**Kick-off: shaft bearing and seal for overhead stirrers**

Chemistry laboratories stir flasks under reflux, inert gas or moderate vacuum. They need a plug for the flask's centre neck that guides the stirrer shaft and seals around it while it turns. We plan 3,000 a year.

**It must fit**
- Ground glass socket NS 29/32, ISO 383: 29.2 mm at the wide end, 32 mm long, taper 1:10.
- Smooth 10 mm h9 shafts of steel, glass or PTFE, pushed in from below. The drive carries the shaft's weight and torque.

**Targets**
- At most 45 mm above the socket's wide end, and 46 mm across, to clear the drive and the side necks.
- At most 110 g.
- 400 rpm steady, without grease.
- 10 mbar absolute to 0.25 bar over atmosphere. Above atmosphere the user may clamp the plug down.
- -10 to +180 °C in service; steam at 121 °C for cleaning.
- Contents include acetone, toluene, dichloromethane and hydrochloric acid. No grease, pigment or coloured wear debris may reach them.
- Seats and comes free with 50 N by hand. No other hand operation needs more than 1 N·m, and none needs a tool.
- The user can restore a worn seal during a run, and later renew it without buying the whole plug.

**Cost**
Works cost of 30 euros at most. Parts that also suit our other GL-threaded fittings (GL 14 to GL 45) may share their tooling cost.

**Means**
We have a glass workshop, CNC mills and lathes, a small print room, and assembly and leak-test benches. Regular suppliers cover castings, sheet metal, springs, plastic and rubber moulding, grinding and standard parts.

# The design

The contents rule out most materials before I draw anything. Hydrochloric acid attacks stainless steel, and acetone swells FKM rubber. Whatever touches vapour should be virgin PTFE, which also runs without grease and sheds nothing coloured. Weight agrees: the body comes to about 35 cm³, which is 77 g in PTFE and 280 g in steel, against a limit of 110 g for everything.

The loads are small. At 10 mbar the atmosphere pushes the plug into the socket with about 56 N (638 mm² at the upper seal, less 79 mm² of shaft, × 0.1 N/mm²). At 0.25 bar over, 14 N lifts it. The hardest load is the user's hand on whatever tightens the seal.

**Tight in the glass, but not stuck**

A smooth PTFE cone would touch the socket over some 2,800 mm². That gives little sealing pressure for a hand push, and a large area to creep into the ground surface. O-rings on the cone would put rubber in the vapour. I use two raised rings, with crests 26.5 and 28.5 mm across, 5 and 25 mm above the tip. Each has a land 0.4 mm wide, about 70 mm² in all. The cone between them lies 0.2 mm below the standard taper.

With friction at 0.1, a 35 N push wedges the rings with 35 / (0.05 + 0.1) = 230 N, or about 3 MPa. The crests are held to js8, ±0.017 mm, which the taper turns into ±0.17 mm of height, so both rings meet the glass nearly together. The collar starts 4 mm above the socket's wide end, so the taper stops the plug and the collar does not.

**Closing a sleeve onto a turning shaft**

An O-ring running on the shaft is the cheapest seal, but it rubs dry and sits in acetone vapour. Packed PTFE cord is inert but has no spring, so it leaks as it wears. I separate the two jobs. A thin PTFE sleeve runs on the shaft, and an FKM O-ring outside it acts as the spring.

The sleeve is 5.5 mm long with a 10 mm bore and a 0.8 mm wall. It belongs to a small gasket that lifts out, so the user renews only that piece. The O-ring is a stock 11.5 × 3 and sits on the gasket's 16.5 mm flange.

A flat washer on the O-ring would bulge it outward as well as inward. A pressure ring with a hollow cone, 25° from the axis, drives it inward. Lowering the ring 1 mm from first touch squeezes the cord 12 %. A further 1.1 mm brings the cone 1.1 × tan 25° = 0.5 mm inward, so the user can follow 0.5 mm of sleeve wear and still have 0.3 mm of wall. There the ring lands on the end of the neck, with the cord at 25 % if the sleeve is new.

The O-ring's load also has to shut the path around the gasket. The gasket's foot therefore stands in a 45° seat, touching from 13 to 14.5 mm diameter, or 32 mm² seen along the axis. I estimate 55 N at the normal setting, which gives 1.7 MPa. The flange stays 0.5 mm above the neck, so the seat takes all the load.

Stacking the gasket on top of the neck would be simpler to turn. It would add the 7 mm that the hub now sinks into the neck, and 40 mm above the socket would become 47. So the hub goes inside, with the thread around it.

**Which thread, and what the hand can do**

GL 18 would leave only about half a millimetre of neck around the 14.7 mm recess. GL 32 widens the cap by some 7 mm, and a collar that stands 3.5 mm out past it, enough to hold, comes to 48 mm. GL 25 leaves 3.4 mm under a thread root of 21.5 mm. The cap is 34 mm across and the collar, held by the other hand, is 41 mm.

At 3.5 mm pitch the seal sets 103° after first touch, and 113° of take-up remain. At least 8.2 mm of full thread is engaged over that range, or 2.3 turns.

With friction at 0.1, thread and ring together resist with an arm of about 2.7 mm. The normal setting then needs 0.15 N·m. At the stop I estimate 280 N on the O-ring, so 0.76 N·m. The cap does not undo itself until friction falls to about 0.03, because the thread's lead acts on an arm of only 3.5 / 2π = 0.56 mm.

The cap has to slip on the pressure ring, or it would twist the rubber. A 1.5 mm chamfer narrows the ring's top face to 19 mm, with a friction radius of 8.1 mm. The gasket in its 45° seat resists on an effective 9.7 mm, so at equal friction the cap slips first.

**Guiding the shaft, hot and cold**

Ball bearings would put steel in acid vapour behind a seal that wears, so the body is its own plain bearing. The bore is 10.1 mm H9 for 21 mm, about two shaft diameters. PTFE shrinks about 0.6 % from 23 to -10 °C, which takes 0.06 mm of the 0.1 mm play; a 10.05 mm bore could close on a full-size shaft. The gasket's hub has the same 10.1 mm bore and limits how far the shaft can push the sleeve sideways.

Lower down, a hot cone held by the glass grows partly inward, so the bore there is 10.3 mm. Tapers lead the shaft from each bore into the next.

**Making 3,000 a year**

PTFE does not flow in an injection mould, and a mouldable fluoropolymer would need its own corrosion-resistant tool. Body, gasket and pressure ring are turned from rod. On the body, both rings are cut in one chucking, and thread, seat and bearing in the other. The collar's 64 shallow grooves are plunged with a 5 mm end mill. The gasket's seat cone and bores are cut together, before the sleeve wall is thinned. The pressure ring is a black carbon-filled PTFE, which creeps less than virgin and never touches the contents.

The cap must stay stiff at 180 °C, which rules out polypropylene. I choose PPS with 40 % glass. An unscrewing mould is too dear for 3,000 caps at 30 euros a plug, so I keep it a plain GL 25 aperture cap that our other fittings can use and help to pay for.

Assembly starts with the O-ring, pushed over the sleeve onto the flange. The gasket drops into the neck with the O-ring up. The pressure ring goes over it, wide mouth down, and the cap follows. The flange is wider than the recess, so an inverted gasket cannot go home.

**Against the brief**

- Height above the socket: met, 40 mm as set and 41.8 mm with the cap half a turn slack, against 45 mm.
- Width: met, 41 of 46 mm.
- Mass: met, 94 of 110 g.
- Socket and shaft: met on size. Play on a 10 mm h9 shaft is 0.10 to 0.18 mm at 23 °C.
- Contents: met in use while only virgin PTFE is wetted, but open for the filled gasket that 400 rpm calls for, as some white fillers dissolve in hydrochloric acid and the chosen one must not. The O-ring must be kept out of acetone when the pieces are washed.
- -10 to +180 °C: to be tested. The materials bear it, as FKM serves from -20 to 200 °C, but hot PTFE grows far more than steel, glass or PPS. The shaft's freedom and the sleeve's grip are open, and the cone's inward growth must be worked out against the 0.3 mm play in the lower bore. At 180 °C the neck grows about 2 %, or 0.5 mm. That takes all the play between its 24.8 mm and the cap's 25.2 mm, even with the cap's own 0.1 mm of growth, so the neck's thread must be turned smaller.
- Steam at 121 °C: PTFE and PPS bear it, with the cap slack, because PTFE creeps when hot under load. The O-ring isn't shown to, as steam attacks common FKM; a steam-resistant grade has to be specified.
- 10 mbar and 0.25 bar: to be tested. Overpressure needs the clamp; friction alone safely holds only about 0.1 bar.
- 50 N to seat and free: to be tested. After vacuum, with friction at 0.2, I expect 56 / 0.25 × 0.15 = 34 N to free it.
- 1 N·m: to be tested. I estimate 0.76 N·m at the stop with friction at 0.1, but at 0.15 the last of the take-up would pass 1 N·m. A softer O-ring must bring that load down.
- No tools: met. With cap and pressure ring off, the gasket stands 7 mm above the neck and lifts out by hand.
- Restoring and renewing the seal: met at room temperature, by 113° of cap and a separate gasket. Restoring it in a hot run is open until the neck's thread is eased. Tolerances can use about half of those 113°.
- 400 rpm steady: not met with a virgin PTFE sleeve, and the weakest point. The O-ring presses inward with some 100 N, most of which I assume the sleeve's own stiffness holds off. About 20 N left on a 2 mm band is 0.3 MPa, at 0.21 m/s. That is at or over what dry virgin PTFE bears until it has bedded in, and it will shed a little white debris. The take-up holds some 30 mm³ of wear, which I put at 4 to 80 hours at full speed. A carbon-filled sleeve would last longer but colour the contents. Before release the gasket must change to a white filled PTFE that wears far more slowly, proved at 400 rpm on steel, glass and PTFE shafts. The model still has the virgin PTFE gasket. Fillers such as glass can scour steel and PTFE, so shaft wear, grey debris and tightness have to be tested with it.
- At the stop the gasket's seat carries 280 / 32 = 9 MPa and will creep, so the stop is a limit and no working setting. Nothing keeps a user from reaching it with a new sleeve, so this stays open until the seat is worked out with the softer O-ring.
- 30 euros: not costed; turning times and suppliers' prices have to be added up before release. Turning without moulds, the shared cap, the stock O-ring and the small spare gasket serve it.

design.py (build123d, millimetres) builds the pieces and their assembly, and ends with product, the parts list, where each made piece names the folder of its shop programs. Its other words: bodies: what moves as one, the first standing still; joints: a tree, each at 0 in the pose drawn; after: joints that move first; holds_by: the pair that keeps a setting, or hand, or load; stops: copies that meet at the end of a range; followers: pushed along until they touch; order: each copy with the way it comes from, and how far; show: about six seconds of the product at work; comes_out: pulls right out; pushed: stays until it is moved on; yearly: how many are made in a year; spec: the ratings, loads, sizes and flows of such a product; tolerances: datums, sizes and fits that matter, by piece.

FILE: design.py
from math import cos, radians, tan

from build123d import *


SHAFT_D = 10  # the user's stirrer shaft, h9
THREAD_D, PITCH = 25, 3.5  # GL 25, DIN 168: the neck is made at 24.8 and the cap at 25.2; both are drawn at one size
THREAD_DEPTH = PITCH / 2  # flanks and round crest are GL 25; the root is relieved below its 22.4
ROOT_R, EDGE = 0.5, 0.2  # inside corners and broken edges

# Body
CONE_D, CONE_L, TAPER = 29.2, 32, 0.1  # NS 29/32, ISO 383: the ring crests lie on this taper
RING_Z, RING_W, RING_H = (5, 25), 2.4, 0.2
RING_R, CREST_W = 3.7, 0.4  # flanks, and the narrow land on which a ring seals and is gauged
TIP_R = 0.6
COLLAR_Z, COLLAR_D, COLLAR_H, COLLAR_R = 36, 41, 10, 2
GROOVES, GROOVE_R, GROOVE_DEPTH = 64, 2.5, 0.2
NECK_TOP, THREAD_L, THREAD_LEAD = 61.5, 11, 1.8
RELIEF_D, RELIEF_RAMP = 21, 2  # run-out under the thread
BEARING_D, BEARING_Z, BEARING_LEAD = SHAFT_D + 0.1, 32, 1.5
BORE_D, BORE_LEAD = SHAFT_D + 0.3, 0.5  # clearance bore under the bearing
RECESS_D, SEAT_Z, SEAT_ANGLE = 14.7, 54.5, 45  # the gasket's foot stands at SEAT_Z in a conical seat
COLLAR_TOP = COLLAR_Z + COLLAR_H

# Gasket and O-ring
HUB_D, HUB_H = RECESS_D - 0.2, 7.5  # bored like the bearing, it keeps side loads off the sleeve
FLANGE_D, FLANGE_H = 16.5, 1  # carries the O-ring; wider than the recess, so the gasket goes in one way only
FOOT_D = 13  # the cone from the foot out to the hub seals in the seat and centres the gasket
FUNNEL_D, FUNNEL_H = 11.5, 3  # leads the shaft in, and keeps the loaded foot clear of it
SLEEVE_D, SLEEVE_H, SLEEVE_EDGE = 11.6, 5.5, 0.1  # thin wall that the O-ring closes onto the shaft
ORING_D, CORD = 11.5, 3
FLANGE_TOP = HUB_H + FLANGE_H
GASKET_H = FLANGE_TOP + SLEEVE_H

# Pressure ring: the cap slips on it, and it lands on the neck before the O-ring is crushed
PRESSURE_D, PRESSURE_BORE, WEDGE_ANGLE = 22, 12.5, 65  # passes the cap's thread; its hollow cone drives the O-ring inward
PRESSURE_CHAMFER = 1.5  # narrows the face under the cap, so that it slips before the gasket does
SET_TRAVEL, TAKE_UP = 1, 1.1  # from first touching the O-ring to the set place, and on to the stop on the neck

CAP_Z, CAP_H, DRAFT = 48.5, 23.5, 1
RIM_D, RIM_H, RIM_DRAFT, RIM_R = 34, 3.8, 3, 0.3
LEDGE_W, LEDGE_ANGLE, RUN_OUT_ANGLE = 1.1, 5, 50  # top of the rim, and the ramp on which the flutes end
GRIP_D, TOP_R = 31, 1.2
FLUTES, FLUTE_R, FLUTE_DEPTH = 20, 4, 0.7
HOLE_D, HOLE_LEAD, ROOF = 12, 0.7, 2.2
SKIRT_D, SKIRT_L = 25.8, 2  # plain mouth before the thread starts
CEILING = CAP_H - ROOF
CAP_TURNED = 13


def slope(degrees):
    return tan(radians(degrees))


FOOT_H = (HUB_D - FOOT_D) / 2 / slope(SEAT_ANGLE)
PRESSURE_Z = NECK_TOP + TAKE_UP
PRESSURE_H = CAP_Z + CEILING - PRESSURE_Z

# Between sleeve, flange and wedge the O-ring's mean squeeze is 12% as set and 25% at the stop.
# The take-up follows 0.5 mm of wear in the sleeve's wall.
WEDGE_RATIO = 1 + slope(WEDGE_ANGLE) + 1 / cos(radians(WEDGE_ANGLE))
CORD_R_SET = CORD / 2 - SET_TRAVEL / WEDGE_RATIO
ORING_Z = SEAT_Z + FLANGE_TOP + CORD_R_SET
WEDGE_D = round(SLEEVE_D + 2 * (SEAT_Z + FLANGE_TOP + CORD_R_SET * WEDGE_RATIO - PRESSURE_Z) / slope(WEDGE_ANGLE), 1)
WEDGE_H = (WEDGE_D - PRESSURE_BORE) / 2 * slope(WEDGE_ANGLE)

# Cap angles, anticlockwise from the set place: on its stop, first loading the O-ring, off its thread, slack, taking up wear.
CAP_STOP, CAP_TOUCH, CAP_OFF = (round(360 * rise / PITCH) for rise in (-TAKE_UP, SET_TRAVEL, NECK_TOP - CAP_Z - SKIRT_L))
CAP_SLACK, CAP_WORN = 180, -45


def crest_r(z):
    """Radius of the standard taper, z above the tip."""
    return (CONE_D - TAPER * (CONE_L - z)) / 2


def cone_r(z):
    """Radius of the cone between its rings."""
    return crest_r(z) - RING_H


def seat_z(d):
    """Height at which the gasket's seat is d across."""
    return SEAT_Z + (d - FOOT_D) / 2 / slope(SEAT_ANGLE)


def corners(sketch, *points):
    """The sketch's vertices at these (radius, height) points."""
    return [sketch.vertices().sort_by_distance((r, z, 0))[0] for r, z in points]


def make_body():
    bore, bearing, recess, thread, relief, collar = (d / 2 for d in (BORE_D, BEARING_D, RECESS_D, THREAD_D, RELIEF_D, COLLAR_D))
    tip, thread_end = (cone_r(0), 0), NECK_TOP - THREAD_L
    under, over = (cone_r(COLLAR_Z), COLLAR_Z), (relief, COLLAR_TOP)
    with BuildPart() as body:
        with BuildSketch(Plane.XZ) as section:
            with BuildLine():
                last = tip
                for z in RING_Z:
                    low, high = z - RING_W / 2, z + RING_W / 2
                    Line(last, (cone_r(low), low))
                    last = (cone_r(high), high)
                    RadiusArc((cone_r(low), low), (crest_r(z), z), -RING_R)
                    Line((crest_r(z), z), (crest_r(z), z + CREST_W))
                    RadiusArc((crest_r(z), z + CREST_W), last, -RING_R)
                Polyline(last, under, (collar, COLLAR_Z), (collar, COLLAR_TOP), over,
                         (relief, thread_end - RELIEF_RAMP), (thread, thread_end),
                         (thread, NECK_TOP - THREAD_LEAD), (thread - THREAD_LEAD, NECK_TOP),
                         (recess, NECK_TOP), (recess, seat_z(RECESS_D)), (bearing, seat_z(BEARING_D)),
                         (bearing, BEARING_Z), (bore, BEARING_Z - BEARING_LEAD), (bore, 0), tip)
            make_face()
            fillet(corners(section, tip), TIP_R)
            fillet(corners(section, under, over), ROOT_R)
            fillet(corners(section, (collar, COLLAR_Z), (collar, COLLAR_TOP)), COLLAR_R)
            chamfer(corners(section, (bore, 0)), BORE_LEAD)
            chamfer(corners(section, (recess, NECK_TOP)), EDGE)
        revolve(axis=Axis.Z)
        with BuildSketch(Plane.XY.offset(COLLAR_Z)):  # grip grooves
            with PolarLocations(collar + GROOVE_R - GROOVE_DEPTH, GROOVES, 180 / GROOVES):
                Circle(GROOVE_R)
        extrude(amount=COLLAR_H, mode=Mode.SUBTRACT)
    return body.part


def make_gasket():
    lip, bore, foot, hub, flange, sleeve = (d / 2 for d in (SHAFT_D, BEARING_D, FOOT_D, HUB_D, FLANGE_D, SLEEVE_D))
    with BuildPart() as gasket:
        with BuildSketch(Plane.XZ) as section:
            Polygon((FUNNEL_D / 2, 0), (foot, 0), (hub, FOOT_H), (hub, HUB_H), (flange, HUB_H), (flange, FLANGE_TOP), (sleeve, FLANGE_TOP),
                    (sleeve, GASKET_H), (lip, GASKET_H), (lip, FLANGE_TOP), (bore, HUB_H), (bore, FUNNEL_H), align=None)
            fillet(corners(section, (hub, HUB_H), (sleeve, FLANGE_TOP)), ROOT_R)
            chamfer(corners(section, (lip, GASKET_H)), BORE_LEAD)
            chamfer(corners(section, (sleeve, GASKET_H)), SLEEVE_EDGE)
            chamfer(corners(section, (flange, FLANGE_TOP)), EDGE)
        revolve(axis=Axis.Z)
    return gasket.part


def make_pressure_ring():
    hole, wedge, outside = (d / 2 for d in (PRESSURE_BORE, WEDGE_D, PRESSURE_D))
    with BuildPart() as ring:
        with BuildSketch(Plane.XZ) as section:
            Polygon((wedge, 0), (outside, 0), (outside, PRESSURE_H), (hole, PRESSURE_H), (hole, WEDGE_H), align=None)
            chamfer(corners(section, (outside, PRESSURE_H)), PRESSURE_CHAMFER)
            chamfer(corners(section, (outside, 0), (hole, PRESSURE_H)), EDGE)
        revolve(axis=Axis.Z)
    return ring.part


def make_cap(thread_d=THREAD_D):
    grip, rim, hole, thread, skirt = (d / 2 for d in (GRIP_D, RIM_D, HOLE_D, thread_d, SKIRT_D))
    top = (grip - (CAP_H - RIM_H) * slope(DRAFT), CAP_H)
    shoulder = (rim - RIM_H * slope(RIM_DRAFT), RIM_H)
    ledge = (shoulder[0] - LEDGE_W, RIM_H + LEDGE_W * slope(LEDGE_ANGLE))
    with BuildPart() as cap:
        with BuildSketch(Plane.XZ) as grip_section:
            Polygon((0, RIM_H), (grip, RIM_H), top, (0, CAP_H), align=None)
            fillet(corners(grip_section, top), TOP_R)
        revolve(axis=Axis.Z)
        with Locations((0, 0, RIM_H)), PolarLocations(grip + FLUTE_R - FLUTE_DEPTH, FLUTES):
            Cylinder(FLUTE_R, 2 * CAP_H, rotation=(0, -DRAFT, 0), mode=Mode.SUBTRACT)
        with BuildSketch(Plane.XZ) as rim_section:
            Polygon((0, 0), (rim, 0), shoulder, ledge, (0, ledge[1] + ledge[0] * slope(RUN_OUT_ANGLE)), align=None)
            fillet(corners(rim_section, shoulder, ledge), RIM_R)
        revolve(axis=Axis.Z)
        with BuildSketch(Plane.XZ) as inside:
            Polygon((0, 0), (skirt + SKIRT_L * slope(DRAFT), 0), (skirt, SKIRT_L - (skirt - thread)), (thread, SKIRT_L),
                    (thread, CEILING), (hole, CEILING), (hole, CAP_H - HOLE_LEAD), (hole + HOLE_LEAD, CAP_H), (0, CAP_H), align=None)
            fillet(corners(inside, (thread, CEILING)), ROOT_R)
        revolve(axis=Axis.Z, mode=Mode.SUBTRACT)
    return cap.part


def make_o_ring():
    # Drawn round, at its free size; fitted, it flattens on sleeve, flange and wedge
    with BuildPart() as ring:
        Torus((ORING_D + CORD) / 2, CORD / 2)
    return ring.part


if __name__ == "__main__":
    assembly = Compound(children=[
        Location((0, 0, 0)) * make_body(),  # Body-1
        Location((0, 0, SEAT_Z)) * make_gasket(),  # Gasket-1
        Location((0, 0, ORING_Z)) * make_o_ring(),  # O-ring-1
        Location((0, 0, PRESSURE_Z)) * make_pressure_ring(),  # Pressure ring-1
        Location((0, 0, CAP_Z), (0, 0, CAP_TURNED)) * make_cap(),  # Cap-1
    ])

UP, HEIGHT, LIFT = [0, 0, 1], CAP_Z + CAP_H, 8
NECK_THREAD = {"male": True, "d": THREAD_D, "pitch": PITCH, "from": [0, 0, NECK_TOP], "to": [0, 0, NECK_TOP - THREAD_L]}
CAP_THREAD = {"male": False, "d": THREAD_D, "pitch": PITCH, "from": [0, 0, SKIRT_L], "to": [0, 0, CEILING]}
ON_CAP = {"joint": "cap", "grip": "Cap-1", "at": [GRIP_D / 2, 0, CAP_Z + CAP_H / 2], "hold": "Body-1",
          "by": [["Pressure ring-1", "O-ring-1"], ["Cap-1", "Pressure ring-1"], ["Cap-1", "Body-1"]], "source": "worked"}
ON_COLLAR = {"grip": "Body-1", "at": [COLLAR_D / 2, 0, COLLAR_Z + COLLAR_H / 2], "source": "worked"}
ON_SHAFT = {"mate": "stirrer shaft 10 mm", "hold": "stirrer shaft", "by": ["sleeve on the shaft"]}
IN_SOCKET = {"mate": "NS 29/32 socket", "hold": "flask neck", "by": ["rings wedging in the socket"]}
RELEASE = [[0, 100], [CAP_TOUCH / 2, 35], [CAP_TOUCH, 5]]

product = {
    "name": "PTFE stirrer bearing NS 29/32, GL 25, for a 10 mm shaft",
    "yearly": 3000,
    "pieces": {
        "Body": {"folder": "body", "material": "PTFE", "finish": "#f4f1ea plastic", "threads": [NECK_THREAD]},
        "Gasket": {"folder": "gasket", "material": "PTFE", "finish": "#f4f1ea plastic"},
        "O-ring": {"bought": f"ORING {ORING_D}x{CORD}", "material": "rubber FKM", "finish": "black rubber"},
        # The pressure ring's rod is the black, carbon-filled grade
        "Pressure ring": {"folder": "pressure_ring", "material": "PTFE", "finish": "#141414 plastic"},
        "Cap": {"folder": "cap", "material": "PPS-GF40", "finish": "#1e1b19 plastic", "threads": [CAP_THREAD]},
    },
    "bodies": {"body": ["Body-1"], "cap": ["Cap-1"], "ring": ["Pressure ring-1"], "gasket": ["Gasket-1", "O-ring-1"]},
    "joints": [
        # Under the O-ring's load, friction in the thread and on the pressure ring holds the cap.
        {"name": "cap", "type": "screw", "on": "body", "moves": "cap", "at": [0, 0, NECK_TOP], "axis": UP, "pitch": PITCH,
         "range": [CAP_STOP, CAP_OFF], "comes_out": True, "holds_by": ["Cap-1", "Pressure ring-1"]},
        {"name": "ring", "type": "slide", "on": "body", "moves": "ring", "at": [0, 0, PRESSURE_Z], "axis": UP,
         "range": [-TAKE_UP, LIFT], "comes_out": True, "after": {"cap": CAP_OFF}},
        # Cap and pressure ring are lifted right away before the gasket is picked out
        {"name": "gasket", "type": "slide", "on": "body", "moves": "gasket", "at": [0, 0, SEAT_Z], "axis": UP,
         "range": [0, LIFT], "comes_out": True, "after": {"cap": CAP_OFF, "ring": LIFT}},
    ],
    "followers": [{"joint": "ring", "between": ["Pressure ring-1", "Cap-1"], "pushed": True}],
    "stops": [{"joint": "cap", "at": CAP_STOP, "between": ["Pressure ring-1", "Body-1"]},
              {"joint": "gasket", "at": 0, "between": ["Gasket-1", "Body-1"]}],
    "order": [
        {"put": ["Body-1"]},
        {"group": "seal", "steps": [{"put": ["Gasket-1"]}, {"put": ["O-ring-1"], "from": UP, "travel": 10}]},
        {"put": ["@seal"], "from": UP, "travel": 10},
        {"put": ["Pressure ring-1"], "from": UP, "travel": 10},
        {"put": ["Cap-1"], "from": UP, "travel": 25},
    ],
    "show": [
        {"move": {"cap": CAP_SLACK}, "seconds": 1},
        {"move": {"cap": CAP_OFF}, "seconds": 2},
        {"move": {"cap": CAP_TOUCH}, "seconds": 2},
        {"move": {"cap": 0}, "seconds": 1},
    ],
    "tolerances": {  # PTFE is gauged at 23 C; the cones of seat, foot and wedge are finished to Ra 0.8 too
        "Body": {"general": "ISO 2768-fH", "datums": [[(WEDGE_D + PRESSURE_D) / 4, 0, NECK_TOP], [BEARING_D / 2, 0, COLLAR_TOP]], "features": [
            *[{"at": [crest_r(z), 0, z + CREST_W / 2], "size": "js8", "position": 0.05, "ra": 0.8} for z in RING_Z],
            {"at": [BEARING_D / 2, 0, COLLAR_TOP], "size": "H9", "ra": 0.8}]},
        "Gasket": {"general": "ISO 2768-fH", "features": [
            {"at": [SHAFT_D / 2, 0, FLANGE_TOP + SLEEVE_H / 2], "size": "H9", "ra": 0.8},
            {"at": [SLEEVE_D / 2, 0, FLANGE_TOP + SLEEVE_H / 2], "size": "js10", "ra": 0.8},
            {"at": [BEARING_D / 2, 0, (FUNNEL_H + HUB_H) / 2], "size": "H9", "ra": 0.8}]},
        "Pressure ring": {"general": "ISO 2768-fH"},
    },
    "spec": {
        "mates": [["Body-1", "NS 29/32 cone"], ["Body-1", "GL25 neck"], ["Cap-1", "GL25 cap"]],
        "wetted": ["Body-1", "Gasket-1"],
        "meets": ["water", "ethanol", "acetone", "toluene", "dichloromethane", "hydrochloric acid", "autoclave"],
        "range_c": [-50, 250],
        "bar": 0.3,  # with the cone clamped in its socket: friction alone holds about a third of this safely
        "rpm": 500,  # of the user's shaft
        "loads": [{"joint": "cap", "newton_metres": 0.8}],
        "size": [COLLAR_D, COLLAR_D, HEIGHT], "grams": 94,
        "acts": [
            {**ON_CAP, "act": "slacken the cap", "from": 0, "to": CAP_SLACK, "curve": [*RELEASE, [CAP_SLACK, 5]]},
            {**ON_COLLAR, **ON_SHAFT, "act": "slide onto the shaft", "from": 0, "to": HEIGHT,
             "curve": [[0, 0.5], [SEAT_Z + FLANGE_TOP, 1], [ORING_Z, 6], [HEIGHT, 5]],
             "source": "usual value, for a sleeve that has been tightened before"},
            {**ON_CAP, "act": "tighten the cap", "from": CAP_SLACK, "to": 0,
             "curve": [[CAP_SLACK, 5], [CAP_TOUCH, 5], [CAP_TOUCH / 2, 55], [0, 160]]},
            {**ON_COLLAR, **ON_SHAFT, "act": "turn on the held shaft to feel its drag", "from": 0, "to": 360,
             "curve": [[0, 0], [3, 15], [10, 10], [360, 10]]},
            {**ON_COLLAR, **IN_SOCKET, "act": "ground joint", "from": 0, "to": CONE_L,
             "curve": [[0, 0], [CONE_L - 0.5, 0], [CONE_L, 35]], "source": "usual value"},
            {**ON_CAP, "act": "readjust the cap", "from": 0, "to": CAP_WORN, "curve": [[0, 160], [CAP_WORN, 310]]},
            {**ON_COLLAR, **IN_SOCKET, "act": "ground joint, lift out", "from": CONE_L, "to": 0,
             "curve": [[CONE_L, 21], [CONE_L - 0.5, 1], [0, 1]]},
            {**ON_CAP, "act": "unscrew the cap", "from": 0, "to": CAP_OFF, "curve": [*RELEASE, [CAP_OFF, 5]]},
            {"act": "lift off the pressure ring", "joint": "ring", "from": 0, "to": LIFT, "grip": "Pressure ring-1",
             "at": [PRESSURE_D / 2, 0, PRESSURE_Z + PRESSURE_H / 2], "hold": "Body-1", "by": ["weight"],
             "curve": [[0, 0.03], [LIFT, 0.03]], "source": "worked"},
            {"act": "thin pick", "joint": "gasket", "from": 0, "to": LIFT, "grip": "Gasket-1", "at": [SLEEVE_D / 2, 0, SEAT_Z + GASKET_H - 1],
             "hold": "Body-1", "by": [["Gasket-1", "Body-1"]], "curve": [[0, 0.05], [LIFT, 0.03]], "source": "worked"},
        ],
    },
}
